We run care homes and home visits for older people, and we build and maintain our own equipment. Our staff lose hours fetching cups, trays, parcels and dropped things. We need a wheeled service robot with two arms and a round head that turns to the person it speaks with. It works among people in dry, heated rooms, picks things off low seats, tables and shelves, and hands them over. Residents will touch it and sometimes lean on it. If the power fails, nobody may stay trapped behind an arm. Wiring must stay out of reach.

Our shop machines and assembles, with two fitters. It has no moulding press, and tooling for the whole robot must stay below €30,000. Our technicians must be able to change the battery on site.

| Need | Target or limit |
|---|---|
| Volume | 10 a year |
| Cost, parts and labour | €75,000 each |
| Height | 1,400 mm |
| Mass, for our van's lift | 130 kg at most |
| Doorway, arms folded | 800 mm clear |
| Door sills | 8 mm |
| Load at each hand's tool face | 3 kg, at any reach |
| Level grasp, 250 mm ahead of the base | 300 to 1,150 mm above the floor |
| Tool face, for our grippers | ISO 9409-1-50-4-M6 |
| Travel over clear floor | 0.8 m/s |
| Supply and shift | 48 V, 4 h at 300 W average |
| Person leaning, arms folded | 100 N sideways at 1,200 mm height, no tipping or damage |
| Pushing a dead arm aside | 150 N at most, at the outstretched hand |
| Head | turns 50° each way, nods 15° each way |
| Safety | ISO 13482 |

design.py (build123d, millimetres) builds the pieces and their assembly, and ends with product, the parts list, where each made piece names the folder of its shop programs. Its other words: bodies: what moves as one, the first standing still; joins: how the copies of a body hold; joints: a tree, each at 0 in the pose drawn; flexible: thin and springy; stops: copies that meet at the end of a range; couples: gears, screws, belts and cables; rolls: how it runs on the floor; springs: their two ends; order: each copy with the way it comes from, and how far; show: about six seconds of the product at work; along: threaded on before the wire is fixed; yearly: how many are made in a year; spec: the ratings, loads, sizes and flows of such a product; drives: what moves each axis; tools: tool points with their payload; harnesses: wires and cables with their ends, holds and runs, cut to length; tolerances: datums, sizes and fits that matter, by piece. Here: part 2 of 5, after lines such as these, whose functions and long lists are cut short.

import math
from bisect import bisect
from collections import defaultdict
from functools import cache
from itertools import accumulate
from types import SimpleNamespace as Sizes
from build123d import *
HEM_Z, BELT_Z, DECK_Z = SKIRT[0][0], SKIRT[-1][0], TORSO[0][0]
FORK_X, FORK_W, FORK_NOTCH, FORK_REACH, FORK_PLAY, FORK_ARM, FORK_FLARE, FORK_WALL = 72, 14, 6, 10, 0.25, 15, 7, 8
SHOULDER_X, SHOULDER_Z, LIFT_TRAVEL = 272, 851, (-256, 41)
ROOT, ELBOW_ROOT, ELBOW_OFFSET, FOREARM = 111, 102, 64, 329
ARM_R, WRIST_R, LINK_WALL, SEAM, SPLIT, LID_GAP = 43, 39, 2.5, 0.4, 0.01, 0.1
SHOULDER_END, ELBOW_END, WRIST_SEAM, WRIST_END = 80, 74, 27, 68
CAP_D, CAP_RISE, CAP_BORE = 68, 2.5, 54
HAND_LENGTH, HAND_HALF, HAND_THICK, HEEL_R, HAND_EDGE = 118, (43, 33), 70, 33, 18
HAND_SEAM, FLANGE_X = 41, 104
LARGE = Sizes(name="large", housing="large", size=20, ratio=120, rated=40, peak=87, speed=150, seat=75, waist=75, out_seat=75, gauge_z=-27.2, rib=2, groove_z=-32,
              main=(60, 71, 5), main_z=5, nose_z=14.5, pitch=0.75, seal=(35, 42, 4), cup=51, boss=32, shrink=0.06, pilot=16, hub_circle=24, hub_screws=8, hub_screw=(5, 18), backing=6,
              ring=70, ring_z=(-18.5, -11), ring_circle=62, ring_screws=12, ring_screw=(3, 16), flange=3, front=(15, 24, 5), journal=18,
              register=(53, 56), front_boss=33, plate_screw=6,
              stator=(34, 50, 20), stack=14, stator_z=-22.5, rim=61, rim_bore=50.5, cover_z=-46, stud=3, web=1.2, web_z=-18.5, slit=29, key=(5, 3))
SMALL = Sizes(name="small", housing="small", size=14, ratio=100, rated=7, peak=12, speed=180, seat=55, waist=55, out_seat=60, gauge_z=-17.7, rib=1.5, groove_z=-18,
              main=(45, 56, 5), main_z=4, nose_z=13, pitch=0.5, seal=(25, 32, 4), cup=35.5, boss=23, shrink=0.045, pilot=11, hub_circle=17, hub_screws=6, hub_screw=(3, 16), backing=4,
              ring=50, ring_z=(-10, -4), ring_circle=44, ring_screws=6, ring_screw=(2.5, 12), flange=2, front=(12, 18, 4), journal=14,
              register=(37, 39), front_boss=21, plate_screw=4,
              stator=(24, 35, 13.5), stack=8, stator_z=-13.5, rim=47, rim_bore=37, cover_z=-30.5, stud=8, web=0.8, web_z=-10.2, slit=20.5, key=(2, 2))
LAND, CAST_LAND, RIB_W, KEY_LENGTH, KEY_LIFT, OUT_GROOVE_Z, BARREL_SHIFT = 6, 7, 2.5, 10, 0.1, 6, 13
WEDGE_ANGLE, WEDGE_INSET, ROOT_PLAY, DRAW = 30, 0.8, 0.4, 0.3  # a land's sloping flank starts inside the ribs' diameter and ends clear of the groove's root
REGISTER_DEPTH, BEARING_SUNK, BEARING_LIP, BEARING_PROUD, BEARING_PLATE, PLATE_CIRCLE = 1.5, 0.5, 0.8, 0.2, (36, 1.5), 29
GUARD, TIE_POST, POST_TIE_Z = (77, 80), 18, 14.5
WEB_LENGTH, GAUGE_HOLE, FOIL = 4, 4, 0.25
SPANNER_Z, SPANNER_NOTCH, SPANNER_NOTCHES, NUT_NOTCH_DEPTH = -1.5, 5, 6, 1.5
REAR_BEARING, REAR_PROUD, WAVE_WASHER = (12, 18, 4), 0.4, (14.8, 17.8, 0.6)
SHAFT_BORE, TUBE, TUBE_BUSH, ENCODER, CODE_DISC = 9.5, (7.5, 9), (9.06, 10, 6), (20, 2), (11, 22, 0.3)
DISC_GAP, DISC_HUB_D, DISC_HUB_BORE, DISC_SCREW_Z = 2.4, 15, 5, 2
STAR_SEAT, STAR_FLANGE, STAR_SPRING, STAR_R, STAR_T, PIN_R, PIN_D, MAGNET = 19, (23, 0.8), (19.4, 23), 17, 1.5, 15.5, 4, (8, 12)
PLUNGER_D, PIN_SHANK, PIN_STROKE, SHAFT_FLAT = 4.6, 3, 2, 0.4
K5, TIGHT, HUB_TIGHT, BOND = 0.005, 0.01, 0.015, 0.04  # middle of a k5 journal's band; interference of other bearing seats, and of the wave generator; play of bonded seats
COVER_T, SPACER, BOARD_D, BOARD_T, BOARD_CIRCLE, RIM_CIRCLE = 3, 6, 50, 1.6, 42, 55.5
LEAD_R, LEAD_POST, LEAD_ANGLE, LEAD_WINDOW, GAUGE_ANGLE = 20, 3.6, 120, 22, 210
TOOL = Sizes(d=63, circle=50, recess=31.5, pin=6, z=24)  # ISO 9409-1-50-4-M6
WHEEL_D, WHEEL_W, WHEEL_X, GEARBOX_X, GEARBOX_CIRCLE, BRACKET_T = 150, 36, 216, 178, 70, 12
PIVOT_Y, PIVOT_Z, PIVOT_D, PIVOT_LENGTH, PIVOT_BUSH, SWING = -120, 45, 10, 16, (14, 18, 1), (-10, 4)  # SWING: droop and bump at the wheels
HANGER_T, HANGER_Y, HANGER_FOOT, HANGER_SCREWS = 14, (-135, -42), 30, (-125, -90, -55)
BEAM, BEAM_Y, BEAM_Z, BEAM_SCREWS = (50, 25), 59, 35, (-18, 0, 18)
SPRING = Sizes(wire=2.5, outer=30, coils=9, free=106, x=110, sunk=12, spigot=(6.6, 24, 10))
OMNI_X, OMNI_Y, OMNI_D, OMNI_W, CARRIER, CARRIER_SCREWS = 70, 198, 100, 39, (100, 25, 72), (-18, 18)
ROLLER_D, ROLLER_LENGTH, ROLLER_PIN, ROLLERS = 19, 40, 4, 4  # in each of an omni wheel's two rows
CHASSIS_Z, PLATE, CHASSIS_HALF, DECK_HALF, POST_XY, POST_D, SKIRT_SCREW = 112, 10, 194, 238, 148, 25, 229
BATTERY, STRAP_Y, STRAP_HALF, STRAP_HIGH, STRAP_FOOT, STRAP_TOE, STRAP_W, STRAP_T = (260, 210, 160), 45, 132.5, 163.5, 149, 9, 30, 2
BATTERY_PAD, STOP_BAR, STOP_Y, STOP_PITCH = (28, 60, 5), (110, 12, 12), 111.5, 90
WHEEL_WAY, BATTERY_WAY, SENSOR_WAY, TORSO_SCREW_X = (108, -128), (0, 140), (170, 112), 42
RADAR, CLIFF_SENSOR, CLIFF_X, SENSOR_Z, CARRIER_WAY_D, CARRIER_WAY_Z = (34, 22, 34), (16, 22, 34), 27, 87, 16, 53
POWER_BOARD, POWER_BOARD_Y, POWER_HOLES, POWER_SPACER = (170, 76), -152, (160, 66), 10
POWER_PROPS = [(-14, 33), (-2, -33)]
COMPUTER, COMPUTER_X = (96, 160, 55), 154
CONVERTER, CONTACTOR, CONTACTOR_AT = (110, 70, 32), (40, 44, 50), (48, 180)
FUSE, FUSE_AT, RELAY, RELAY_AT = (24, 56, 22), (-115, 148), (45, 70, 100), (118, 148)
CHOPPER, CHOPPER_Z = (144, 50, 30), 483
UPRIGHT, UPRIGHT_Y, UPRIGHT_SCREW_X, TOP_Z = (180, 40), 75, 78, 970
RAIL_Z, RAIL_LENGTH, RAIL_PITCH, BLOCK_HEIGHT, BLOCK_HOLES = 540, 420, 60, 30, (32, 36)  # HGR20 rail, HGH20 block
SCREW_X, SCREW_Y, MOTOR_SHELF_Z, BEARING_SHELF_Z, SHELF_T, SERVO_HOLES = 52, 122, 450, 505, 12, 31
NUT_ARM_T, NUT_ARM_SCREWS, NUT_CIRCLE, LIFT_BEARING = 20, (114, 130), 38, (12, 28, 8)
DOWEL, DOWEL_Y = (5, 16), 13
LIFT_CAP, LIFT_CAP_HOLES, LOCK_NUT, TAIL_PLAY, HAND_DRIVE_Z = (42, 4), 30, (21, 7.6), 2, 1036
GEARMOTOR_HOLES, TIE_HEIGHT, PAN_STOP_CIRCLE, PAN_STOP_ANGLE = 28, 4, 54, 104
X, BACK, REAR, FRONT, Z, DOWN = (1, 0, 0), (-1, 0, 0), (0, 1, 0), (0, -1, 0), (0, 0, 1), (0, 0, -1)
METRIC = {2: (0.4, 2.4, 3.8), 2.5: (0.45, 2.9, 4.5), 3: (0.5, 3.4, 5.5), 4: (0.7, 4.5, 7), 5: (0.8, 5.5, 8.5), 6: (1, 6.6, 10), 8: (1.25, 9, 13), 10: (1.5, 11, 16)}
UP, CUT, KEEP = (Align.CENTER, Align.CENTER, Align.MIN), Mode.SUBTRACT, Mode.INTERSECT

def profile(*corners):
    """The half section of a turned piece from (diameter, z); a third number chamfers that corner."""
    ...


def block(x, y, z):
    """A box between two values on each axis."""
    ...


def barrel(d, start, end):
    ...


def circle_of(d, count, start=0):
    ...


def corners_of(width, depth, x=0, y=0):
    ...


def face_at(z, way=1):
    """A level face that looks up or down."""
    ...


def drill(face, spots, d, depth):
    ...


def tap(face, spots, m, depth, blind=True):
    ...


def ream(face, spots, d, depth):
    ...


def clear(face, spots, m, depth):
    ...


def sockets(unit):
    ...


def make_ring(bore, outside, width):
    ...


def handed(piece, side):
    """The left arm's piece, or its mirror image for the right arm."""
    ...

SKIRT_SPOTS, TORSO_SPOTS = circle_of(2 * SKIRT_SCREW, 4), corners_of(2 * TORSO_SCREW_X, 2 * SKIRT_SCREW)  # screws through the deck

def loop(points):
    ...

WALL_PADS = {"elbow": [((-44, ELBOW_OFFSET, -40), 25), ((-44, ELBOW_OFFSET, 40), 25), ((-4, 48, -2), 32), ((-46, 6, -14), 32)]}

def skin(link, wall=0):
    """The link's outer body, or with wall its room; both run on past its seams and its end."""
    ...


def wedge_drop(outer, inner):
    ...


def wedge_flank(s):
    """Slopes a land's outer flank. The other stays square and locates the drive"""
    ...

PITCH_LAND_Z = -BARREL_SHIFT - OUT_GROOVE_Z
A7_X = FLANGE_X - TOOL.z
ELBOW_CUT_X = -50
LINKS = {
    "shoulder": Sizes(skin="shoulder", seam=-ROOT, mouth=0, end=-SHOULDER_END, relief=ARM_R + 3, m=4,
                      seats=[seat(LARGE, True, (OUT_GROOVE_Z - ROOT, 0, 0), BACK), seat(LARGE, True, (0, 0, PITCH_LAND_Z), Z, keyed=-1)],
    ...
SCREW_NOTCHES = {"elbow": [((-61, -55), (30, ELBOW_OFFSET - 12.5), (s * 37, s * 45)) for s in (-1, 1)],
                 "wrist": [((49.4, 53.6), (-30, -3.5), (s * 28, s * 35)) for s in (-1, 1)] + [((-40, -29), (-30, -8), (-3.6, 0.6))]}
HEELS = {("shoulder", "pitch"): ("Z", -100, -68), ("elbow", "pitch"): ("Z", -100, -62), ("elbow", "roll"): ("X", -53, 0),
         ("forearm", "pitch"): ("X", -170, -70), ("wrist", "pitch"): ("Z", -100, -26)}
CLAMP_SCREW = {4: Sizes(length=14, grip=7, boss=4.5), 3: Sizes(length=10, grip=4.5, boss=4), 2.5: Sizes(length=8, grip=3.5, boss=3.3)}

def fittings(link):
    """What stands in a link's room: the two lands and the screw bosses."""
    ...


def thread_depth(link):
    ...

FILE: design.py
def screw_holes(link):
    """For the screws that draw the halves shut, from the side that faces the body."""
    grip, thread, (pitch, hole, head) = CLAMP_SCREW[link.m].grip, thread_depth(link), METRIC[link.m]
    steps = profile((0, -45), (head + 0.5, -45), (head + 0.5, -grip), (hole, -grip), (hole, 0), (link.m, 0), (link.m, thread),
                    (link.m - pitch, thread), (link.m - pitch, thread + 2 * pitch), (0, thread + 2 * pitch))
    return [Plane(at, z_dir=(0, 1, 0)) * Solid.revolve(steps, 360, Axis.Z) for at in link.screws]


def link_body(link, wall=0):
    """The skin between its seam and its end, clear of the next link's barrel; with wall, the room inside."""
    way = math.copysign(1, link.end)
    with BuildPart() as p:
        add(block((link.seam + SEAM - wall, 60), (-52, 125), (-way * 80, link.end - way * (CAP_RISE + wall))))
        reach, z = link.relief + wall, (link.mouth + way * (SEAM + 1.2 * wall), -way * 80)
        add([barrel(2 * reach, (0, 0, z[0]), (0, 0, z[1]))] * (link.skin == "elbow") + [block((-reach, 70), (-60, 0 if link.skin == "elbow" else 60), z)], mode=CUT)
        if wall:
            add(fittings(link), mode=CUT)
        add(skin(link.skin, wall), mode=KEEP)
    return p.part


@cache
def link_outside(name):
    with BuildPart() as p:
        add(wrist_outside() if name == "wrist" else link_body(LINKS[name]))
        for notch in SCREW_NOTCHES.get(name, ()):
            add(block(*notch), mode=CUT)
    return p.part


@cache
def open_room(name):
    if name == "wrist":
        return wrist_room()
    link = LINKS[name]
    way = math.copysign(1, link.end)
    throat = PITCH_LAND_Z - CAST_LAND if name in WALL_PADS else link.mouth + way * 5  # pads stay clear of the drive's ribs
    with BuildPart() as p:
        add(barrel(link.seats[1].clear, (0, 0, throat), (0, 0, link.mouth - way * 4)))
        add(fittings(link), mode=CUT)
        add([link_body(link, LINK_WALL), barrel(CAP_BORE, (0, 0, link.end - way * 8), (0, 0, link.end + way * 2))])
    return p.part


def link_room(name, stock=0):
    """The room inside with its mouths and its two seats."""
    with BuildPart() as p:
        add(open_room(name))
        add([s.face * Rot(0, 0, 60) * barrel(s.bore - 2 * stock, (0, 0, -LAND), (0, 0, LAND)) for s in LINKS[name].seats])
    return p.part


def keyway_floor(s):
    """At the crown of a seat; it looks at the axis."""
    return Plane(s.face.origin + s.face.x_dir * s.keyed * (s.d / 2 + s.key[1] + 2 * KEY_LIFT), s.out, s.face.x_dir * -s.keyed)


@cache
def whole_link(name):
    with BuildPart() as p:
        add(link_outside(name))
        add(link_room(name), mode=CUT)
        add(screw_holes(LINKS[name]), mode=CUT)
        for s in LINKS[name].seats:
            add([s.face * Rot(0, 0, 60) * barrel(s.clear - 0.4, (0, 0, way * LAND / 2), (0, 0, way * (LAND / 2 + RIB_W))) for way in (-1, 1)], mode=CUT)
            wedge_flank(s)
            with BuildSketch(keyway_floor(s)):
                SlotCenterToCenter(KEY_LENGTH, s.key[0])
            extrude(amount=s.key[1] + 1, mode=CUT)
    return p.part


def link_lids(name):
    """A link whose axes meet has one lid; an elbow link has one over each drive."""
    return ("pitch", "roll") if name == "elbow" else ("pitch",)


def link_hand(name, side):
    return side if name == "elbow" else -side


def lid_zone(lid, gap, end_gap):
    if lid == "roll":
        return block((-300, ELBOW_CUT_X - end_gap), (-100, ELBOW_OFFSET - gap), (-150, 150))
    return block((-300, 200), (-100, -gap), (-150, 150))


def lid_relief(name, lid):
    (axis, *span), y, whole = HEELS[name, lid], ELBOW_OFFSET * (lid == "roll"), (-300, 300)
    x, z = (span, whole) if axis == "X" else (whole, span)
    return block(whole, (y - DRAW, y), whole) - block(x, whole, z)


@cache
def link_piece(name, lid):
    with BuildPart() as p:
        add(whole_link(name))
        if lid:
            add(lid_zone(lid, SPLIT, LID_GAP), mode=KEEP)
            add(lid_relief(name, lid), mode=CUT)
        else:
            for other in link_lids(name):
                add(lid_zone(other, -SPLIT, -LID_GAP), mode=CUT)
    return p.part


def make_link_shell(name, side):
    # Shells and lids are solution treated and aged to T6 before they are milled.
    # The screws draw each land into its groove with 1.7 kN a side, and the wedge presses it on the square flank with 7 kN or more.
    # A large seat then holds 135 N m of bending and 90 N m of torque without play, and the key only clocks it
    return handed(link_piece(name, None), link_hand(name, side))


def make_link_lid(name, side, lid="pitch"):
    # Its screws are tightened to 1.8 N m at the shoulder, 2.5 at the elbow's pitch lid, 3.4 at its roll lid, 1.1 at the forearm and 0.7 at the wrist
    return handed(link_piece(name, lid), link_hand(name, side))


def make_joint_cap():
    inner, outer, catch, foot = CAP_BORE - 3, CAP_BORE - 0.6, 0.25 - LINK_WALL, -LINK_WALL - 2.1
    with BuildPart() as clip:  # a post, a spring arm that runs round from it, and a barb with two ramps
        revolve(profile((inner, 1), (outer, 1), (outer, foot), (inner, foot)), Axis.Z, 14)
        revolve(profile((inner, -0.6), (outer, -0.6), (outer, foot), (inner, foot)), Axis.Z, 42)
        revolve(Rot(0, 0, 33) * profile((outer, catch), (outer + 2, catch - 1), (outer + 2, catch - 1.2), (outer, foot)), Axis.Z, 9)
    with BuildPart() as p:
        revolve(profile((0, CAP_RISE), (CAP_D, CAP_RISE), (CAP_D, 0), (inner, 0), (inner, 0.7), (0, 0.7)), Axis.Z)
        fillet(p.edges().filter_by(GeomType.CIRCLE).sort_by(Axis.Z)[-1], 2)
        with PolarLocations(0, 4, 7.5):
            add(clip.part)
    return p.part


def hand_outline(inset=0):
    wide, narrow = HAND_HALF
    with BuildSketch() as s:
        with BuildLine():
            x, y = circle_of(2 * HEEL_R, 1, 108)[0]
            ThreePointArc((x, y), (-HEEL_R, 0), (x, -y))
            knuckle = x + (wide - y) / math.tan(math.radians(18))
            Polyline((x, -y), (knuckle, -wide), (HAND_LENGTH, -narrow), (HAND_LENGTH, narrow), (knuckle, wide), (x, y))
        make_face()
        fillet(s.vertices().group_by(Axis.X)[-1], 22)
        fillet([v for v in s.vertices() if abs(abs(v.Y) - wide) < 0.01], 60)
        if inset:
            offset(amount=-inset)
    return s.sketch


def hand_body():
    """Back and palm, with a crease between them."""
    crease = -14
    with BuildPart() as p:
        for face in (HAND_THICK / 2, -HAND_THICK / 2):
            with BuildPart() as layer:
                extrude(Pos(0, 0, crease) * hand_outline(), face - crease, dir=Z)
                inner, outer = layer.faces().filter_by(Axis.Z).sort_by(Axis.Z)[::1 if face > 0 else -1]
                fillet(outer.edges(), HAND_EDGE)
                chamfer(layer.faces().filter_by(Axis.Z).sort_by_distance(inner.center())[0].edges(), 1.8)
    return p.part


def wrist_outside():
    with BuildPart() as p:
        add(hand_body())
        split(bisect_by=Plane.YZ.offset(HAND_SEAM - SEAM), keep=Keep.BOTTOM)
        split(bisect_by=Plane.XY.offset(WRIST_SEAM - SEAM), keep=Keep.BOTTOM)
        add(barrel(TOOL.d, (HAND_SEAM - 1.2, 0, 0), (A7_X + SMALL.groove_z + LAND, 0, 0)))
    return p.part


def wrist_room():
    clearance = LINKS["wrist"].seats[0].clear
    with BuildPart() as p:
        extrude(Pos(0, 0, LINK_WALL - HAND_THICK / 2) * hand_outline(4), HAND_THICK / 2 + WRIST_SEAM - 2 * LINK_WALL - 1, dir=Z)
        fillet(p.faces().sort_by(Axis.Z)[0].edges(), HAND_EDGE - 3)
        split(bisect_by=Plane.YZ.offset(HAND_SEAM - 4), keep=Keep.BOTTOM)
        add(barrel(clearance, (0, 0, 2), (0, 0, 16)))
        add(barrel(LINKS["wrist"].seats[1].wedge + 0.4, (0, 0, 15), (0, 0, WRIST_SEAM + 4)))
        add([barrel(BOARD_D - 2, (25, 0, 0), (50, 0, 0)), barrel(BOARD_D + 0.6, (HAND_SEAM - 2.6, 0, 0), (50, 0, 0))])
        add(barrel(clearance, (HAND_SEAM + 3, 0, 0), (A7_X - 8, 0, 0)))
        for solid in fittings(LINKS["wrist"]):
            add(solid & block((-60, 22) if solid.center().X < 30 else (45, 100), (-60, 60), (-60, 60)), mode=CUT)
    return p.part


def make_hand():
    with BuildPart() as p:
        add(hand_body())
        split(bisect_by=Plane.YZ.offset(HAND_SEAM + SEAM))
        add(barrel(TOOL.d + 1.4, (0, 0, 0), (FLANGE_X - 8, 0, 0)), mode=CUT)
        add(barrel(TOOL.d + 0.2, (0, 0, 0), (FLANGE_X, 0, 0)), mode=CUT)
        add(barrel(TOOL.pin - 0.2, (FLANGE_X - 4, TOOL.circle / 2, 0), (FLANGE_X + 1, TOOL.circle / 2, 0)))  # in the ISO 9409-1 pin hole
        with Locations(Plane((FLANGE_X - 4, 0, -HAND_THICK / 2), z_dir=(0, 0, -1))):
            CounterSinkHole(METRIC[3][1] / 2, 3.36, 6, 90)
    return p.part


# ======================================================================== Joint drives, in two sizes

def groove(seat_d, rib, z, way):
    """Corners of a ring groove between two ribs, toward +z; the flank on the side of way slopes."""
    half, end, top = LAND / 2, LAND / 2 + RIB_W, seat_d + 2 * rib
    slope = [(d, z + way * (half - wedge_drop(top - WEDGE_INSET, d))) for d in (seat_d, top)]
    flanks = [(top, z - way * half, 0.3), (seat_d, z - way * half), *slope]
    return [(top, z - end, 0.3), *flanks[::way], (top, z + end)]


def key_seat(d, output):
    """Where the key lies across both ribs of a groove; it looks outward, and x runs along the axis."""
    seat_d, z = (d.out_seat, OUT_GROOVE_Z) if output else (d.seat, d.groove_z)
    return Plane((0, seat_d / 2 + KEY_LIFT, z), Z, REAR)


def notch_ribs(d, output):
    add(key_seat(d, output) * block((-KEY_LENGTH, KEY_LENGTH), (-d.key[0] / 2, d.key[0] / 2), (0, d.rib)), mode=CUT)


def make_key(d):
    with BuildPart() as p:
        Box(KEY_LENGTH, *d.key, align=UP)
        chamfer(p.edges().filter_by(Axis.X), 0.2)
    return p.part


def floor_z(d):
    return d.nose_z + 1


def ring_spots(d, circle=None):
    return circle_of(circle or d.ring_circle, d.ring_screws, 180 / d.ring_screws)


def hub_spots(d):
    return circle_of(d.hub_circle, d.hub_screws)


BOARD_SPOTS, RIM_SPOTS, LEAD_SPOT = circle_of(BOARD_CIRCLE, 3, 60), circle_of(RIM_CIRCLE, 3), circle_of(2 * LEAD_R, 1, LEAD_ANGLE)
PLATE_SPOTS = circle_of(PLATE_CIRCLE, 3)


def nut_thread(d, male):
    return {"male": male, "d": d.main[0] - 1, "pitch": d.pitch, "from": [0, 0, d.nose_z], "to": [0, 0, d.main_z + d.main[2] + male]}


def retainer_thread(d, male):
    start, end = (d.main_z, 0.5) if male else (0.5, d.main_z - 1)
    return {"male": male, "d": d.main[1] + 1, "pitch": d.pitch, "from": [0, 0, start], "to": [0, 0, end]}


def web_d(d):
    return d.ring + 1 + 2 * d.web


def gauge_hole(d):
    """The gauges' tail goes in here, behind the motor's flange."""
    x, y = circle_of(d.waist + 2 * d.rib, 1, GAUGE_ANGLE)[0]
    return Plane((x, y, d.ring_z[0] - d.flange - GAUGE_HOLE / 2), Z, (x, y, 0))


def gear_housing_section(d):
    nose, z, front, shoulder, low, high = d.main[0], d.main_z, d.ring_z[1], SPANNER_Z - 0.5, d.web_z, d.web_z + WEB_LENGTH
    tail = [(d.ring + 1, d.groove_z - 5.5, 0.3)]
    if d.seat > d.waist:
        tail = [(d.ring + 1, d.groove_z + 2, 1), (d.seat - 6, d.groove_z + 2), (d.seat - 6, d.groove_z - 5.5, 0.3)]
    return profile(*groove(d.seat, d.rib, d.groove_z, 1), (d.waist, d.groove_z + 5.5), (d.waist, low), (web_d(d), low), (web_d(d), high), (d.waist, high),
                   (d.waist, shoulder, 0.5), (nose + 3.5, shoulder), (nose + 3.5, z),
                   (nose, z), (nose, z + 4.7), (nose - 2.4, z + 4.7), (nose - 2.4, z + 6), (nose - 1, z + 6), (nose - 1, d.nose_z, 0.5),
                   (d.seal[1], d.nose_z, 0.4), (d.seal[1], d.nose_z - d.seal[2]), (d.seal[0] + 3, d.nose_z - d.seal[2]), (d.seal[0] + 3, z + 4),
                   (d.cup + 2.5, z + 4), (d.cup + 2.5, front), (d.ring, front), (d.ring, high, 0.3), (d.ring + 1, high), *tail)


def make_gear_housing(d):
    # Between gear and link the torque passes four thin shear webs, which carry the gauges: 21 MPa at 40 N m, 13 MPa at 7 N m.
    # Their full bridge cancels the arm's bending. Behind them the bore stands 0.5 clear of gear and motor, so that nothing bridges them
    with BuildPart() as p:
        revolve(gear_housing_section(d), Axis.Z)
        with BuildSketch(face_at(d.web_z)):
            with PolarLocations(d.slit, 4):
                Rectangle(d.waist / 2 - d.slit, 2 * d.slit - 2, align=(Align.MIN, Align.CENTER))
        extrude(amount=WEB_LENGTH, mode=CUT)
        drill(gauge_hole(d), [(0, 0)], GAUGE_HOLE, d.rib + 3)
        tap(face_at(d.ring_z[1], -1), ring_spots(d), d.ring_screw[0], 2 * d.ring_screw[0] + 0.2)
        notch_ribs(d, False)
        if d.seat > d.waist:
            drill(face_at(d.groove_z + 2), circle_of(d.seat, 1, LEAD_ANGLE), LEAD_WINDOW, 8)  # lets tweezers reach the motor's leads
    return p.part


def output_room(d):
    outer, z = d.main[1], d.main_z
    return [(d.pilot, floor_z(d) + 3), (d.pilot, floor_z(d), 0.3), (outer - 3.5, floor_z(d)), (outer - 3.5, z + d.main[2]), (outer + TIGHT, z + d.main[2]),
            (outer + TIGHT, z + 0.3), (outer + 1.3, z + 0.3), (outer + 1.3, z - 1), (outer + 1, z - 1), (outer + 1, 0.5)]


def output_housing_section(d):
    return profile(*groove(d.out_seat, d.rib, OUT_GROOVE_Z, -1), (d.out_seat, OUT_GROOVE_Z + 5.5), (d.out_seat - 2, floor_z(d) + 0.5),
                   (d.out_seat - 8, floor_z(d) + 3), *output_room(d))


def make_output_housing(d):
    with BuildPart() as p:
        revolve(output_housing_section(d), Axis.Z)
        clear(face_at(floor_z(d) + 3), hub_spots(d), d.hub_screw[0], 3)
        notch_ribs(d, True)
    return p.part


def tool_flange_section():
    return profile((TOOL.d, 0.5, 0.3), (TOOL.d, TOOL.z, 0.5), (TOOL.recess, TOOL.z, 0.5), (TOOL.recess, floor_z(SMALL) + 3), *output_room(SMALL))


def make_tool_flange():
    # ISO 9409-1-50-4-M6
    with BuildPart() as p:
        revolve(tool_flange_section(), Axis.Z)
        clear(face_at(floor_z(SMALL) + 3), hub_spots(SMALL), SMALL.hub_screw[0], 3)
        tap(face_at(TOOL.z), circle_of(TOOL.circle, 4, 45), 6, 6.2)
        ream(face_at(TOOL.z), [(0, TOOL.circle / 2)], TOOL.pin, 6)
        tap(Plane((TOOL.d / 2, 0, TOOL.z - 4), z_dir=X), [(0, 0)], 3, 6)
    return p.part


def outer_ring_section(d):
    outer = d.main[1]
    return profile((outer - 1, SPANNER_Z), (outer - 1, 0.5), (outer + 1, 0.5, 0.4), (outer + 1, d.main_z, 0.6), (outer - 5, d.main_z), (outer - 5, SPANNER_Z))


def make_outer_ring(d):
    # Threaded in place of a ring of screws, which the slim arm has no room for
    with BuildPart() as p:
        revolve(outer_ring_section(d), Axis.Z)
        with BuildSketch(face_at(SPANNER_Z)):  # its collar stands in the gap of 2.5 between the housings, where a hook spanner reaches it
            with PolarLocations(d.main[1] / 2, SPANNER_NOTCHES):
                Rectangle(10, SPANNER_NOTCH)
        extrude(amount=0.3 - SPANNER_Z, mode=CUT)
    return p.part


def bearing_nut_section(d):
    nose, z = d.main[0], d.main_z + d.main[2]
    return profile((nose + 5, z), (nose + 5, d.nose_z, 0.3), (nose - 1, d.nose_z), (nose - 1, z))


def make_bearing_nut(d):
    # A castellated socket tightens it to 30 N m (10 in the small drives)
    with BuildPart() as p:
        revolve(bearing_nut_section(d), Axis.Z)
        with BuildSketch(face_at(d.nose_z)):
            with PolarLocations(d.main[0] / 2, SPANNER_NOTCHES):
                Rectangle(10, SPANNER_NOTCH)
        extrude(amount=-NUT_NOTCH_DEPTH, mode=CUT)
    return p.part


def output_shaft_section(d):
    pilot, z, top = d.pilot - 0.03, d.main_z, floor_z(d)
    return profile((pilot, z + 1.2, 0.3), (pilot, z + 3), (d.boss, z + 3, 0.3), (d.boss, top), (pilot, top), (pilot, top + 3, 0.3),
                   (TUBE[0], top + 3, 1), (TUBE[0], top), (TUBE[1] + 0.1, top), (TUBE[1] + 0.1, z + 1.2))


def make_output_shaft(d):
    with BuildPart() as p:
        revolve(output_shaft_section(d), Axis.Z)
        clear(face_at(floor_z(d)), hub_spots(d), d.hub_screw[0], 10)
    return p.part


def sleeve_section(d, stock=0):
    low, high, outside, bore = d.main_z + 3.5, floor_z(d) - 0.3, d.seal[0] + 2 * stock, d.boss - d.shrink
    return profile((outside, low), (outside, high, 0.5 + stock), (bore, high), (bore, low))


def make_sealing_sleeve(d):
    with BuildPart() as p:
        revolve(sleeve_section(d), Axis.Z)
    return p.part


def backing_ring_section(d):
    top = d.main_z + 1
    return profile((d.boss, top - d.backing, 0.4), (d.boss, top, 0.4), (10, top), (10, top - d.backing))


def make_backing_ring(d):
    with BuildPart() as p:
        revolve(backing_ring_section(d), Axis.Z)
        tap(face_at(d.main_z + 1), hub_spots(d), d.hub_screw[0], d.backing, blind=False)
    return p.part


def board_z(d):
    return d.cover_z - COVER_T - SPACER


def disc_z(d):
    return board_z(d) - BOARD_T - DISC_GAP


def tube_end(d):
    return disc_z(d) - DISC_HUB_BORE


def make_sensor_tube(d):
    # Bonded into the output shaft in place of a bolted flange
    with BuildPart() as p:
        with Locations((0, 0, tube_end(d))):
            add(make_ring(*TUBE, floor_z(d) - tube_end(d)))
    return p.part


def disc_hub_section():
    (pilot, rim, thick), top, bore = CODE_DISC, DISC_HUB_BORE, TUBE[1] + 0.04
    return profile((DISC_HUB_D, -1.2, 0.5), (DISC_HUB_D, top - 1.2), (rim, top - 1.2), (rim, top - thick), (pilot - BOND, top - thick), (pilot - BOND, top),
                   (bore, top, 0.3), (bore, 0), (TUBE[0] - 0.3, 0, 0.15), (TUBE[0] - 0.3, -0.5), (TUBE[0] + 0.3, -0.95), (TUBE[0] + 1.5, -1.2))


DISC_SCREW = Plane((-DISC_HUB_D / 2, 0, DISC_SCREW_Z), z_dir=BACK)


def make_disc_hub():
    # It stops on the tube's end, where its flared mouth guards the wires, and comes off to change the board
    with BuildPart() as p:
        revolve(disc_hub_section(), Axis.Z)
        tap(DISC_SCREW, [(0, 0)], 3, DISC_HUB_D / 2 - 3, blind=False)
    return p.part


def rear_bearing_z(d):
    return d.cover_z + REAR_PROUD - REAR_BEARING[2]


def front_bearing_z(d):
    return d.ring_z[0] - BEARING_SUNK - d.front[2]


def rotor_z(d):
    return d.stator_z - (d.stator[2] + d.stack) / 2


def spigot_z(d):
    return d.ring_z[0] + REGISTER_DEPTH - 0.2


def motor_housing_section(d):
    # Its spigot centres it in the circular spline. The front bearing is the fixed one: it stands proud of its seat, and a plate clamps it on the lip
    face, outer, seat_d, stator, (inside, spigot), top = d.ring_z[0], d.stator[1] + 4, d.front[1], d.stator[1] + 0.05, d.register, spigot_z(d)
    step, lip, recess, floor = d.stator_z - d.stator[2] + 1.5, front_bearing_z(d), BEARING_PLATE[0] + 0.4, face - BEARING_SUNK - BEARING_PROUD
    return profile((d.rim, d.cover_z, 0.3), (d.rim, d.cover_z + 8), (outer, d.cover_z + 8), (outer, face - d.flange), (d.ring, face - d.flange),
                   (d.ring, face, 0.4), (spigot, face), (spigot, top, 0.3), (inside, top), (inside, face), (recess, face), (recess, floor),
                   (seat_d, floor, 0.3), (seat_d, lip), (seat_d - 2.4, lip), (seat_d - 2.4, lip - BEARING_LIP),
                   (stator, lip - BEARING_LIP), (stator, step), (d.rim_bore, step), (d.rim_bore, d.cover_z, 0.3))


def winding_room(d):
    """Round the front bearing's boss, as inner and outer diameter and z of the floor: the stator's shoulder, and a relief for its winding."""
    return [(d.front_boss, d.stator[1] + 0.05, d.stator_z), (d.front_boss, d.stator[1] - 2, d.stator_z + 0.3)]


def scallop_d(d):
    return METRIC[d.ring_screw[0]][2] + 0.4


def make_motor_housing(d):
    with BuildPart() as p:
        revolve(motor_housing_section(d), Axis.Z)
        for inner, outer, z in winding_room(d):
            revolve(profile((outer, z - 3), (outer, z), (inner, z), (inner, z - 3)), Axis.Z, mode=CUT)
        clear(face_at(d.ring_z[0]), ring_spots(d), d.ring_screw[0], d.flange)
        with BuildSketch(face_at(d.cover_z)):
            with PolarLocations(d.ring_circle / 2 + 5, d.ring_screws, 180 / d.ring_screws):
                SlotCenterToCenter(10, scallop_d(d))  # the flange's screws pass here
        extrude(amount=8, mode=CUT)
        tap(face_at(d.ring_z[0]), PLATE_SPOTS, 2, d.front[2] + 2, blind=False)
        tap(face_at(d.cover_z, -1), RIM_SPOTS if d is LARGE else BOARD_SPOTS, 2.5, 6)
        if d is SMALL:
            drill(face_at(d.cover_z + 5), LEAD_SPOT, 5, 5)
    return p.part


def bearing_plate_face(d):
    with BuildSketch() as s:
        Circle(BEARING_PLATE[0] / 2)
        Circle(d.front[1] / 2 - 1.2, mode=CUT)
    return s.sketch


def make_bearing_plate(d):
    with BuildPart() as p:
        extrude(bearing_plate_face(d), BEARING_PLATE[1])
        with Locations(face_at(BEARING_PLATE[1])), Locations(*PLATE_SPOTS):
            CounterSinkHole(METRIC[2][1] / 2, 2.24, counter_sink_angle=90)
    return p.part


def motor_cover_section(d):
    # The rear bearing slides in its seat, and a wave washer preloads the pair
    z, seat_d, width, spigot, floor = d.cover_z, REAR_BEARING[1] + TIGHT, REAR_BEARING[2], d.rim_bore - 0.04, rear_bearing_z(d) - WAVE_WASHER[2]
    return profile((seat_d + 3, z - width - 1, 0.3), (seat_d + 3, z - COVER_T), (d.rim, z - COVER_T, 0.3), (d.rim, z), (spigot, z), (spigot, z + 1, 0.3),
                   (spigot - 2.5, z + 1), (spigot - 2.5, z), (seat_d, z, 0.3), (seat_d, floor), (seat_d - 4, floor), (seat_d - 4, z - width - 1))


def make_motor_cover(d):
    top = face_at(d.cover_z + 1)
    with BuildPart() as p:
        revolve(motor_cover_section(d), Axis.Z)
        drill(top, [(PIN_R, 0)], 6, COVER_T + 1)
        drill(top, LEAD_SPOT, 5, COVER_T + 1)
        clear(face_at(d.cover_z), RIM_SPOTS if d is LARGE else BOARD_SPOTS, 2.5, COVER_T)
        if d is LARGE:
            tap(face_at(d.cover_z), BOARD_SPOTS, 2.5, COVER_T, blind=False)
    return p.part


def star_z(d):
    return d.cover_z + 1.5


def shaft_tail(d):
    return d.cover_z - 7.5


def motor_shaft_section(d, stock=0):
    tail, nose, journal, star, (flange, thick) = shaft_tail(d), d.ring_z[1] + 0.5, d.journal - BOND, star_z(d), STAR_FLANGE
    aft, fore = (bore + K5 + 2 * stock for bore in (REAR_BEARING[0], d.front[0]))
    shoulder, z, (_, bush, deep) = REAR_BEARING[0] + 2, d.cover_z + REAR_PROUD, TUBE_BUSH
    return profile((aft, tail, 0.3 + stock), (aft, z), (shoulder, z), (shoulder, star - thick), (flange, star - thick), (flange, star), (STAR_SEAT, star),
                   (STAR_SEAT, rotor_z(d)), (journal, rotor_z(d)), (journal, front_bearing_z(d), 0.3), (fore, front_bearing_z(d)), (fore, nose, 0.3 + stock),
                   (SHAFT_BORE, nose), (SHAFT_BORE, tail + deep), (bush, tail + deep), (bush, tail, 0.3))


def make_motor_shaft(d):
    with BuildPart() as p:
        revolve(motor_shaft_section(d), Axis.Z)
        add(block((-10, 10), (d.front[0] / 2 - SHAFT_FLAT, 10), (d.ring_z[0] + 1, 0)), mode=CUT)  # drives the wave generator
    return p.part


def make_brake_star():
    # A wave spring presses it on the shaft's flange. It slips at 0.5 N m (0.1 in the small drives), which is 60 (10) N m at the joint,
    # and at 41 N m in the third and fourth joints, whose springs are softer:
    # above the rated torque and below the gear's peak, and a pull of 100 N at the hand frees a person when the power is off
    with BuildPart() as p:
        with BuildSketch():
            Circle(STAR_R)
            for k in range(3):
                with BuildLine(mode=Mode.PRIVATE) as run:
                    CenterArc((0, 0), PIN_R + 0.5, 120 * k - 29, 58)
                SlotArc(run.line.edge(), PIN_D + 2, mode=CUT)
            with Locations(*circle_of(2 * STAR_R - 4.5, 3, 53), *circle_of(2 * STAR_R - 4.5, 3, 67)):
                Circle(STAR_T / 2, mode=CUT)  # soften the blow
            Circle(STAR_SEAT / 2 + 0.1, mode=CUT)
        extrude(amount=STAR_T)
    return p.part


def brake_pin_section():
    return profile((0, -8.5), (PIN_SHANK, -8.5, 0.3), (PIN_SHANK, -4), (PIN_D, -4), (PIN_D, 0, 0.15), (0, 0))


def make_brake_pin():
    # Softer than the star, so that the cheaper piece wears. The star's blow at full speed bends it with 280 MPa
    with BuildPart() as p:
        revolve(brake_pin_section(), Axis.Z)
    return p.part


def make_gauge_guard():
    """Half of the sleeve on which the slot's bristles run. It is bonded behind the webs by two pads, and stands clear of the gauges, their tail and the gear side."""
    (bore, outside), foot, pad = GUARD, LARGE.groove_z + LAND / 2 + RIB_W + 0.1, LARGE.waist + 0.2
    with BuildPart() as p:
        revolve(Rot(0, 0, 0.2) * profile((bore, foot), (outside, foot, 0.5), (outside, -SEAM, 0.5), (bore, -SEAM)), Axis.Z, 179.6)
        for start in (10, 100):
            revolve(Rot(0, 0, start) * profile((pad, foot), (bore, foot), (bore, LARGE.web_z - 1), (pad, LARGE.web_z - 1)), Axis.Z, 70)
    return p.part

def joint_board_face():
    with BuildSketch() as s:
        Circle(BOARD_D / 2)
        Circle(TUBE[1] / 2 + 0.5, mode=CUT)
        with Locations((PIN_R + 10, 0)):
            SlotCenterToCenter(20, MAGNET[0] + 1, mode=CUT)
        with Locations(*circle_of(BOARD_D, 1, -GAUGE_ANGLE)):
            Circle(3, mode=CUT)  # the torque sensor's leads pass here
    return s.sketch


def make_joint_board():
    with BuildPart() as p:
        extrude(joint_board_face(), BOARD_T)
        drill(face_at(BOARD_T), BOARD_SPOTS, 2.7, BOARD_T)
    return p.part


# ---- Bought parts of the drives

def make_rigid_ring(d):
    with BuildPart() as p:
        with Locations((0, 0, d.ring_z[0])):
            add(make_ring(d.cup + 0.2, d.ring, d.ring_z[1] - d.ring_z[0]))
        clear(face_at(d.ring_z[1]), ring_spots(d), d.ring_screw[0], 10)
        drill(face_at(d.ring_z[0], -1), [(0, 0)], d.register[1], REGISTER_DEPTH)  # H6, ground true to the teeth
    return p.part


def make_flexspline(d):
    z, mouth = d.main_z + 3, d.ring_z[0] + (1 if d is LARGE else REGISTER_DEPTH)
    with BuildPart() as p:
        revolve(profile((d.cup, mouth), (d.cup, z, 0.4), (d.pilot, z), (d.pilot, z - 2), (d.boss, z - 2), (d.boss, z - 0.6), (d.cup - 1.2, z - 0.6),
                        (d.cup - 1.2, mouth)), Axis.Z)
        clear(face_at(z), hub_spots(d), d.hub_screw[0], 2)
    return p.part


def make_stator(d):
    end = d.stator_z - d.stator[2]
    with BuildPart() as p:
        with Locations((0, 0, end)):
            add(make_ring(*d.stator))
        add(Rot(0, 0, LEAD_ANGLE) * block((16 + (d is LARGE) * 2, LEAD_R), (-1.2, 1.2), (end, end + 1.2)))
        add(barrel(LEAD_POST, (*LEAD_SPOT[0], end + 1.2), (*LEAD_SPOT[0], d.cover_z)))  # the leads leave through this post, 1.2 outside the star
    return p.part


def make_wave_generator(d):
    """Pressed on the ground journal until its hub meets the front bearing's inner ring."""
    width, bore, hub, foot = d.ring_z[1] - d.ring_z[0] - REGISTER_DEPTH + 0.5, d.front[0] + K5 - HUB_TIGHT, d.front[0] + 1.8, -REGISTER_DEPTH - BEARING_SUNK
    with BuildPart() as p:
        revolve(profile((bore, foot, 0.3), (hub, foot), (hub, 0), (d.cup - 1.4, 0), (d.cup - 1.4, width), (bore, width)), Axis.Z)
        add(block((-5, 5), (d.front[0] / 2 - SHAFT_FLAT + BOND, 10), (0, width)))
    return p.part


def make_torque_sensor(d):
    """A foil band with a shear gauge over each web, and a tail that runs through the housing's wall."""
    band, outside, inside, edge, hole = web_d(d) + BOND, d.waist + BOND, d.ring + 1 - BOND, d.web_z + 0.3, gauge_hole(d).origin.Z
    with BuildPart() as p:
        with Locations((0, 0, edge)):
            add(make_ring(band, band + 2 * FOIL, WEB_LENGTH - 0.6))
        tail = profile((band + FOIL, edge), (outside, edge), (outside, hole + FOIL), (inside - 2 * FOIL, hole + FOIL), (inside - 2 * FOIL, d.gauge_z), (inside, d.gauge_z),
                       (inside, hole), (outside + 2 * FOIL, hole), (outside + 2 * FOIL, edge + FOIL), (band + FOIL, edge + FOIL))
        revolve(Rot(0, 0, GAUGE_ANGLE - 2) * tail, Axis.Z, 4)
    return p.part


def make_wave_washer():
    # Drawn 0.2 into the bearing that it presses
    (bore, outside, height), strip = WAVE_WASHER, 0.15
    rise = (height + 0.2 - strip) / 2
    rims = [loop([(x, y, z + rise * (1 - math.cos(k * math.pi / 4))) for k, (x, y) in enumerate(circle_of(d, 24))]).edge()
            for d, z in ((bore, 0), (outside, 0), (outside, strip), (bore, strip))]
    with BuildPart() as p:
        add(Solid(Shell([Face.make_surface_from_curves(a, b) for a, b in zip(rims, rims[1:] + rims[:1])])))
    return p.part


def make_star_spring(d):
    return make_ring(*STAR_SPRING, rotor_z(d) - star_z(d) - STAR_T)


def make_brake_magnet():
    end, spigot, bore = -COVER_T - MAGNET[1], 6 - BOND, PLUNGER_D + 0.06
    with BuildPart() as p:
        revolve(profile((0, end), (MAGNET[0], end), (MAGNET[0], -COVER_T), (spigot, -COVER_T), (spigot, 0), (PIN_D + 0.1, 0), (PIN_D + 0.1, -1), (bore, -1),
                        (bore, -10), (0, -10)), Axis.Z)
    return p.part


def make_brake_plunger():
    top, bore = -1 - PIN_STROKE, PIN_SHANK + BOND
    with BuildPart() as p:
        revolve(profile((0, -10), (PLUNGER_D, -10), (PLUNGER_D, top), (bore, top), (bore, -8), (0, -8)), Axis.Z)
    return p.part


def make_race(sizes, inner, share=0.32):
    bore, outside, width = sizes
    middle = bore + (outside - bore) * share
    with BuildPart() as p:
        if inner:
            revolve(profile((middle, 0), (middle, width), (bore, width, 0.3), (bore, 0, 0.3)), Axis.Z)
        else:
            revolve(profile((outside, 0, 0.3), (outside, width, 0.3), (middle + 0.2, width), (middle + 0.2, 0)), Axis.Z)
    return p.part


def make_spacer_rod(m, flats, length, stud):
    """A hexagon with a stud below and a tapped hole above."""
    with BuildPart() as p:
        with BuildSketch():
            RegularPolygon(flats / 2, 6, major_radius=False)
        extrude(amount=length)
        add(barrel(m, (0, 0, -stud), (0, 0, 0)))
        drill(face_at(length), [(0, 0)], m, 0.75 * length)
    return p.part


def make_insert():
    with BuildPart() as p:
        revolve(profile((5, -4), (5, 0), (4, 0), (4, -4)), Axis.Z)
    return p.part


def make_screw(m, length, countersunk=False):
    head = METRIC[m][2]
    top = [(m, -0.62 * m), (2.24 * m, 0), (0, 0)] if countersunk else [(m, 0), (head, 0), (head, m, 0.1 * m), (0, m)]
    with BuildPart() as p:
        revolve(profile((0, -length), (m, -length, 0.12 * m), *top), Axis.Z)
        with BuildSketch(face_at(top[-1][1])):
            RegularPolygon((0.33 if countersunk else 0.4) * m, 6, major_radius=False)
        extrude(amount=-0.55 * m, mode=CUT)
    return p.part


# ======================================================================== Base

POST_SPOTS = corners_of(2 * POST_XY, 2 * POST_XY)
HANGER_X = GEARBOX_X - PIVOT_BUSH[2] - 0.2 - HANGER_T
HANGER_SPOTS = [(s * (HANGER_X + HANGER_T / 2), y) for s in (1, -1) for y in HANGER_SCREWS]
CARRIER_SPOTS, SPRING_SPOTS = [(x, s * OMNI_Y) for s in (1, -1) for x in CARRIER_SCREWS], [(s * SPRING.x, BEAM_Y) for s in (1, -1)]
SPRING_Z = BEAM_Z + BEAM[1] - SPRING.sunk
COVER_PLACES = [Rot(0, 0, angle) for angle in (0, 90, -90)]
BASE_SENSORS = [("Radar", RADAR, 0), ("Cliff sensor", CLIFF_SENSOR, -CLIFF_X), ("Cliff sensor", CLIFF_SENSOR, CLIFF_X)]
CARRIER_FACE = Plane.XZ.offset(CARRIER[1] / 2)
STRAP_SPOTS, STOP_SPOTS = corners_of(2 * STRAP_FOOT, 2 * STRAP_Y), corners_of(STOP_PITCH, 2 * STOP_Y)
UPRIGHT_SPOTS = corners_of(2 * UPRIGHT_SCREW_X, 2 * UPRIGHT_Y)
DOWEL_SPOTS = corners_of(2 * UPRIGHT_SCREW_X, 2 * (UPRIGHT_Y + DOWEL_Y))  # reamed with the rails set parallel
POWER_SPOTS = [(x, y + POWER_BOARD_Y) for x, y in corners_of(*POWER_HOLES) + POWER_PROPS]
# Bought units on the deck: size, place, and whether their two ears lie along x
UNITS = [("DC converter", CONVERTER, (0, 0), True), ("Motion computer", COMPUTER, (COMPUTER_X, 0), False),
         ("Vision computer", COMPUTER, (-COMPUTER_X, 0), False), ("Main fuse", FUSE, FUSE_AT, False), ("Safety relay", RELAY, RELAY_AT, False),
         ("Contactor", CONTACTOR, (-CONTACTOR_AT[0], CONTACTOR_AT[1]), True), ("Contactor", CONTACTOR, CONTACTOR_AT, True)]


def ear_spots(size, along_x, at=(0, 0)):
    return [(at[0] + s * (size[0] / 2 + 6) * along_x, at[1] + s * (size[1] / 2 + 6) * (not along_x)) for s in (-1, 1)]


def chassis_face():
    with BuildSketch() as s:
        RectangleRounded(2 * CHASSIS_HALF, 2 * CHASSIS_HALF, 90)
        RectangleRounded(CARRIER[0] + 8, 2 * OMNI_Y + CARRIER[1], 4)
        with Locations(WHEEL_WAY, (-WHEEL_WAY[0], WHEEL_WAY[1]), SENSOR_WAY):
            Circle(13, mode=CUT)
        with Locations(*[at * Pos(x, -CHASSIS_HALF) for at in COVER_PLACES for x in (-FORK_X, FORK_X)]):
            Rectangle(FORK_W + 4 * FORK_PLAY, 2 * FORK_NOTCH, mode=CUT)
    return s.sketch


def make_chassis_plate():
    top = face_at(PLATE)
    with BuildPart() as p:
        extrude(chassis_face(), PLATE)
        clear(top, POST_SPOTS, 8, PLATE)
        clear(top, HANGER_SPOTS, 6, PLATE)
        tap(top, CARRIER_SPOTS, 8, PLATE, blind=False)
        tap(top, SPRING_SPOTS, 6, PLATE, blind=False)
        tap(top, STRAP_SPOTS + STOP_SPOTS, 5, PLATE, blind=False)
        for at in COVER_PLACES:  # the wheel covers' screws, in the notches of the edge
            tap(Plane(at * Plane((0, FORK_NOTCH - CHASSIS_HALF, PLATE / 2), X, FRONT).location), [(-FORK_X, 0), (FORK_X, 0)], 4, 9)
    return p.part


def deck_face():
    with BuildSketch() as s:
        RectangleRounded(2 * DECK_HALF, 2 * DECK_HALF, 130)
        with Locations(WHEEL_WAY, (-WHEEL_WAY[0], WHEEL_WAY[1]), BATTERY_WAY, SENSOR_WAY):
            Circle(15, mode=CUT)
    return s.sketch


def make_deck_plate():
    top = face_at(PLATE)
    with BuildPart() as p:
        extrude(deck_face(), PLATE)
        clear(top, POST_SPOTS + UPRIGHT_SPOTS, 8, PLATE)
        drill(top, DOWEL_SPOTS, DOWEL[0], PLATE)
        clear(top, SKIRT_SPOTS + TORSO_SPOTS, 4, PLATE)
        tap(top, [spot for _, size, at, along_x in UNITS for spot in ear_spots(size, along_x, at)], 4, PLATE, blind=False)
        tap(top, POWER_SPOTS, 3, PLATE, blind=False)
    return p.part


POST_LENGTH = BELT_Z - CHASSIS_Z - PLATE


def make_deck_post():
    with BuildPart() as p:
        Cylinder(POST_D / 2, POST_LENGTH, align=UP)
        for face in (face_at(0, -1), face_at(POST_LENGTH)):
            tap(face, [(0, 0)], 8, 17)
    return p.part


def wheel_bracket_face():
    """A trailing arm of the drive axle, about the wheel's centre."""
    nose, tail, pivot, foot = PIVOT_Y - 13, BEAM_Y + BEAM[0] / 2 + 2, PIVOT_Z - WHEEL_D / 2, BEAM_Z - WHEEL_D / 2
    with BuildSketch() as s:
        Polygon((nose, pivot - 13), (tail, pivot - 13), (tail, foot + BEAM[1] + 2), (36, 30), (-40, 30), (nose, pivot + 10), align=None)
        fillet(s.vertices(), 8)
    return s.sketch


BEAM_SPOTS = [(BEAM_Y + y, BEAM_Z + BEAM[1] / 2 - WHEEL_D / 2) for y in BEAM_SCREWS]
PIVOT_SPOTS = [(y, PIVOT_Z - WHEEL_D / 2) for y in (PIVOT_Y, PIVOT_Y / 2)]  # the pivot, and the stop half way to the wheel


def make_wheel_bracket():
    top = face_at(BRACKET_T)
    with BuildPart() as p:
        extrude(wheel_bracket_face(), BRACKET_T)
        drill(top, [(0, 0)], 50, BRACKET_T)
        clear(top, circle_of(GEARBOX_CIRCLE, 4, 45), 5, BRACKET_T)
        clear(top, BEAM_SPOTS, 6, BRACKET_T)
        tap(top, PIVOT_SPOTS, 8, BRACKET_T, blind=False)
    return p.part


def make_axle_beam():
    with BuildPart() as p:
        Box(2 * GEARBOX_X, *BEAM, align=UP)
        drill(face_at(BEAM[1]), circle_of(2 * SPRING.x, 2), SPRING.outer + 2, SPRING.sunk)
        for s in (-1, 1):
            tap(Plane((s * GEARBOX_X, 0, BEAM[1] / 2), REAR, (s, 0, 0)), [(y, 0) for y in BEAM_SCREWS], 6, 15)
    return p.part


def hanger_face():
    with BuildSketch() as s:
        with Locations((HANGER_Y[0], HANGER_FOOT)):
            Rectangle(HANGER_Y[1] - HANGER_Y[0], CHASSIS_Z - HANGER_FOOT, align=Align.MIN)
        fillet(s.vertices().group_by(Axis.Y)[0], 12)
    return s.sketch


# The bush's seat, and the opening in which the stop screw swings
HANGER_BORES = [(PIVOT_BUSH[0], (PIVOT_Y, PIVOT_Z)), (PIVOT_D + (SWING[1] - SWING[0]) / 2, (PIVOT_Y / 2, PIVOT_Z + sum(SWING) / 4))]


def make_axle_hanger():
    with BuildPart() as p:
        extrude(hanger_face(), HANGER_T)
        for d, spot in HANGER_BORES:
            drill(face_at(HANGER_T), [spot], d, HANGER_T)
        tap(Plane((0, CHASSIS_Z, HANGER_T / 2), X, REAR), [(y, 0) for y in HANGER_SCREWS], 6, 12)
    return p.part


def make_wheel_carrier():
    length, _, height = CARRIER
    with BuildPart() as p:
        with Locations((0, 0, CHASSIS_Z - height)):
            Box(*CARRIER, align=UP)
        clear(face_at(CHASSIS_Z), [(x, 0) for x in CARRIER_SCREWS], 8, height)
        for s in (-1, 1):
            tap(Plane((s * length / 2, 0, OMNI_D / 2), z_dir=(s, 0, 0)), [(0, 0)], 10, 18)
        tap(CARRIER_FACE, [spot for _, size, x in BASE_SENSORS for spot in ear_spots(size, False, (x, SENSOR_Z))], 4, 10)
        drill(CARRIER_FACE, [(0, CARRIER_WAY_Z)], CARRIER_WAY_D, CARRIER[1])
    return p.part


def make_axle_spring():
    return make_ring(SPRING.outer - 2 * SPRING.wire, SPRING.outer, CHASSIS_Z - SPRING_Z)


def make_battery_strap():
    half, high, toe = STRAP_HALF, STRAP_HIGH, STRAP_FOOT + STRAP_TOE
    with BuildPart() as p:
        with BuildSketch(Plane.YZ) as s:
            inside = [(-toe, 0), (-half, 0), (-half, high), (half, high), (half, 0), (toe, 0)]
            outside = [(y + math.copysign(STRAP_T, y) * (abs(y) < toe), z + STRAP_T) for y, z in inside]
            Polygon(*inside, *outside[::-1], align=None)
            for radius, bends in ((STRAP_T, inside[2:4] + outside[1:5:3]), (2 * STRAP_T, outside[2:4] + inside[1:5:3])):
                fillet([v for v in s.vertices() if any(math.dist((v.X, v.Y), b) < 0.01 for b in bends)], radius)
        extrude(amount=STRAP_W / 2, both=True)
        clear(face_at(STRAP_T), [(0, -STRAP_FOOT), (0, STRAP_FOOT)], 5, STRAP_T)
    return p.part


def make_battery_pad():
    # Drawn at its free thickness; the strap squeezes it by 30%
    with BuildPart() as p:
        Box(*BATTERY_PAD, align=(Align.CENTER, Align.CENTER, Align.MAX))
    return p.part


def make_battery_stop():
    with BuildPart() as p:
        Box(*STOP_BAR, align=UP)
        clear(face_at(STOP_BAR[2]), circle_of(STOP_PITCH, 2), 5, STOP_BAR[2])
    return p.part


def power_board_face():
    with BuildSketch() as s:
        RectangleRounded(*POWER_BOARD, 3)
    return s.sketch


def make_power_board():
    with BuildPart() as p:
        extrude(power_board_face(), BOARD_T)
        drill(face_at(BOARD_T), corners_of(*POWER_HOLES) + POWER_PROPS, 3.2, BOARD_T)
    return p.part


def make_unit(name, size, along_x=None):
    """A bought box, with two mounting ears unless it is strapped down."""
    with BuildPart() as p:
        Box(*size, align=UP)
        fillet(p.edges().filter_by(Axis.Z), 3)
        if along_x is not None:
            Box(size[0] + (22 if along_x else -8), size[1] + (-8 if along_x else 22), 3, align=UP)
            clear(face_at(3), ear_spots(size, along_x), 4, 3)
        sockets(name)
    return p.part


def make_wheel_motor():
    with BuildPart() as p:
        with BuildSketch():
            RectangleRounded(60, 60, 4)
        extrude(amount=-165)
        Cylinder(25, 3, align=UP)
        drill(face_at(3), [(0, 0)], 20.1, 33)
        drill(face_at(0), circle_of(GEARBOX_CIRCLE, 4, 45), 5, 10)
        sockets("Wheel gearmotor")
    return p.part


WHEEL_FACE = WHEEL_X - WHEEL_W / 2 - GEARBOX_X


def make_wheel_shaft():
    end = WHEEL_FACE + WHEEL_W - 0.5
    with BuildPart() as p:
        revolve(profile((0, -30), (20, -30), (20, WHEEL_FACE), (16, WHEEL_FACE), (16, end, 0.5), (0, end)), Axis.Z)
        add(block((6, 10), (-2.5, 2.5), (WHEEL_FACE + 4, end - 4)))  # DIN 6885 key 5 x 5
        drill(face_at(end), [(0, 0)], 6, 16)
    return p.part


def make_wheel(d, width, bore, keyed=False):
    with BuildPart() as p:
        add(make_ring(bore, d, width))
        fillet(p.edges().filter_by(GeomType.CIRCLE).sort_by(SortBy.RADIUS)[-2:], width / 6)
        for z in (0, 0.7 * width):
            with Locations((0, 0, z)):
                add(make_ring(2.2 * bore, 0.72 * d, 0.3 * width), mode=CUT)
        if keyed:
            add(block((0, 10.3), (-2.5, 2.5), (0, width)), mode=CUT)
    return p.part


ROLLER_ROWS = [[Pos(0, 0, z) * Rot(0, 0, (k + row / 2) * 360 / ROLLERS) * Plane(((OMNI_D - ROLLER_D) / 2, 0, 0), X, REAR).location for k in range(ROLLERS)]
               for row, z in enumerate((ROLLER_D / 2, OMNI_W - ROLLER_D / 2))]


def make_omni_wheel():
    """The hub, with a star of pins for each row of rollers."""
    half, core = ROLLER_LENGTH / 2 + 0.1, OMNI_D - 2 * ROLLER_D - 4
    with BuildPart() as p:
        revolve(profile((12.04, 0), (18, 0), (18, 3), (core, 3), (core, OMNI_W - 3), (18, OMNI_W - 3), (18, OMNI_W), (12.04, OMNI_W)), Axis.Z)
        for row in ROLLER_ROWS:
            with Locations((0, 0, row[0].position.Z - 6)):
                add(make_ring(core - 2, OMNI_D - 3, 12))
            add([at * block((-ROLLER_D / 2 - 1, ROLLER_D), (-7, 7), (-half, half)) for at in row], mode=CUT)
            add([at * barrel(ROLLER_PIN, (0, 0, -half - 1), (0, 0, half + 1)) for at in row])
    return p.part


def make_omni_roller():
    """Its crown follows the wheel's circle."""
    half, bore = ROLLER_LENGTH / 2, ROLLER_PIN / 2 + 0.03
    end = math.sqrt(OMNI_D ** 2 / 4 - half ** 2) - (OMNI_D - ROLLER_D) / 2
    with BuildPart() as p:
        with BuildSketch(Plane.XZ):
            with BuildLine():
                ThreePointArc((end, -half), (ROLLER_D / 2, 0), (end, half))
                Polyline((end, half), (bore, half), (bore, -half), (end, -half))
            make_face()
        revolve(axis=Axis.Z)
    return p.part


def make_shoulder_screw(d, length, m, thread):
    # ISO 7379; z = 0 is the shoulder's end
    top = length + d - 3
    with BuildPart() as p:
        revolve(profile((0, -thread), (m, -thread, 0.8), (m, 0), (d - 0.03, 0), (d - 0.03, length), (d + 6, length), (d + 6, top, 0.8), (0, top)), Axis.Z)
        with BuildSketch(face_at(top)):
            RegularPolygon(d / 4, 6, major_radius=False)
        extrude(amount=-0.4 * d, mode=CUT)
    return p.part


def make_pivot_bush():
    (outside, flange, thick), bore = PIVOT_BUSH, PIVOT_D + 0.03
    with BuildPart() as p:
        revolve(profile((bore, 0), (outside + 0.03, 0, 0.4), (outside + 0.03, HANGER_T), (flange, HANGER_T), (flange, HANGER_T + thick), (bore, HANGER_T + thick)), Axis.Z)
    return p.part


# ======================================================================== Column and lifts

RAIL_HOLES = [RAIL_PITCH * (k + 0.5) for k in range(RAIL_LENGTH // RAIL_PITCH)]
SHELF_Y, TAIL_Z = UPRIGHT_Y + UPRIGHT[1] / 2, TOP_Z - TAIL_PLAY  # a ball screw's tail bearing floats in the top plate
FOOT_Z = BEARING_SHELF_Z + SHELF_T + BEARING_PROUD - LIFT_BEARING[2]  # its foot bearing is fixed, by a cap and a lock nut
TAIL_SEAT = [(LIFT_BEARING[1] - 4, LIFT_BEARING[2] + 0.5), (LIFT_BEARING[1], LIFT_BEARING[2]), (13, PLATE)]
SCREW_SPOTS, BUFFER_SPOTS = [(SCREW_X, SCREW_Y), (-SCREW_X, SCREW_Y)], [(83, 134), (-83, 134)]
BUFFER = SHOULDER_Z + LIFT_TRAVEL[0] - NUT_ARM_T / 2 - BEARING_SHELF_Z - SHELF_T
WALL_T, WALL_GROOVE, WALL_PLAY, TIE_PITCH = 3, 5, 0.4, 120
TIE_SPOTS = [(y, z) for y in (-42, 0, 42) for z in range(400, 900, TIE_PITCH)]


def upright_face(stock=0):
    """With stock on the two faces that are milled for the rails."""
    with BuildSketch() as s:
        Rectangle(UPRIGHT[0] + 2 * stock, UPRIGHT[1])
        with GridLocations(74, 1, 2, 1):
            RectangleRounded(58, UPRIGHT[1] - 6, 3, mode=CUT)
        with Locations((0, -UPRIGHT[1] / 2)):
            Rectangle(WALL_T + 0.3, 2 * WALL_GROOVE, mode=CUT)
    return s.sketch


def make_upright():
    with BuildPart() as p:
        extrude(Pos(0, 0, DECK_Z) * upright_face(), TOP_Z - DECK_Z)
        for face in (face_at(DECK_Z, -1), face_at(TOP_Z)):
            tap(face, [(-UPRIGHT_SCREW_X, 0), (UPRIGHT_SCREW_X, 0)], 8, 17)
            drill(face, [(s * UPRIGHT_SCREW_X, DOWEL_Y * face.z_dir.Z) for s in (-1, 1)], DOWEL[0], DOWEL[1] / 2 + 2)
        for s in (-1, 1):
            tap(Plane((s * UPRIGHT[0] / 2, 0, RAIL_Z), Z, (s, 0, 0)), [(z, 0) for z in RAIL_HOLES], 5, 12)
        inner = Plane.XZ.offset(UPRIGHT[1] / 2)
        clear(inner, [(s * UPRIGHT_SCREW_X, z + SHELF_T / 2) for s in (-1, 1) for z in (MOTOR_SHELF_Z, BEARING_SHELF_Z)], 6, UPRIGHT[1])
        tap(Plane((0, UPRIGHT[1] / 2, CHOPPER_Z), X, REAR), ear_spots(CHOPPER, True), 4, 11)
    return p.part


def cable_wall_face():
    """Stands between the uprights, keeps the two lifts' cable loops apart, and has bridges for cable ties."""
    with BuildSketch() as s:
        with Locations((0, (DECK_Z + TOP_Z - WALL_PLAY) / 2)):
            Rectangle(2 * (UPRIGHT_Y + WALL_GROOVE) - UPRIGHT[1] - WALL_PLAY, TOP_Z - DECK_Z - WALL_PLAY)
        with Locations((0, DECK_Z), (0, TOP_Z - 15)):
            RectangleRounded(88, 110, 8, mode=CUT)
        with Locations(*TIE_SPOTS), GridLocations(10, 1, 2, 1):
            SlotOverall(10, 4, rotation=90, mode=CUT)
    return s.sketch


def make_cable_wall():
    with BuildPart() as p:
        extrude(cable_wall_face(), WALL_T)
    return p.part


def shelf_face():
    with BuildSketch() as s:
        with Locations((0, SHELF_Y)):
            Rectangle(UPRIGHT[0], 50, align=(Align.CENTER, Align.MIN))
        fillet(s.vertices().group_by(Axis.Y)[-1], 5)
    return s.sketch


def make_shelf(for_motors):
    top = face_at(SHELF_T)
    with BuildPart() as p:
        extrude(shelf_face(), SHELF_T)
        tap(Plane.XZ.offset(-SHELF_Y), [(s * UPRIGHT_SCREW_X, SHELF_T / 2) for s in (-1, 1)], 6, 12)
        if for_motors:
            drill(top, SCREW_SPOTS, 22, SHELF_T)  # NEMA 17 face
            clear(top, [spot for at in SCREW_SPOTS for spot in corners_of(SERVO_HOLES, SERVO_HOLES, *at)], 3, SHELF_T)
        else:
            drill(top, SCREW_SPOTS, LIFT_BEARING[1], LIFT_BEARING[2] - BEARING_PROUD)
            drill(top, SCREW_SPOTS, LIFT_BEARING[1] - 4, SHELF_T)
            tap(top, BUFFER_SPOTS + [spot for at in SCREW_SPOTS for spot in lift_cap_spots(*at)], 4, SHELF_T, blind=False)
    return p.part


def lift_cap_spots(x=0, y=0):
    return corners_of(LIFT_CAP_HOLES, LIFT_CAP_HOLES, x, y)


def lift_cap_face():
    with BuildSketch() as s:
        RectangleRounded(LIFT_CAP[0], LIFT_CAP[0], 5)
        Circle(LIFT_BEARING[1] / 2 - 2, mode=CUT)
        with Locations(*lift_cap_spots()):
            Circle(METRIC[4][1] / 2, mode=CUT)
    return s.sketch


def make_lift_bearing_cap():
    with BuildPart() as p:
        extrude(lift_cap_face(), LIFT_CAP[1])
    return p.part


def top_plate_face():
    with BuildSketch() as s:
        with Locations((0, 23)):
            RectangleRounded(190, 244, 8)
    return s.sketch


def gearmotor_spots(x):
    return [(x + u, v) for u, v in circle_of(GEARMOTOR_HOLES, 4, 45)]


PAN_STOPS = [circle_of(PAN_STOP_CIRCLE, 1, s * PAN_STOP_ANGLE)[0] for s in (-1, 1)]  # a screw head under the gear meets these, 3 degrees past the range
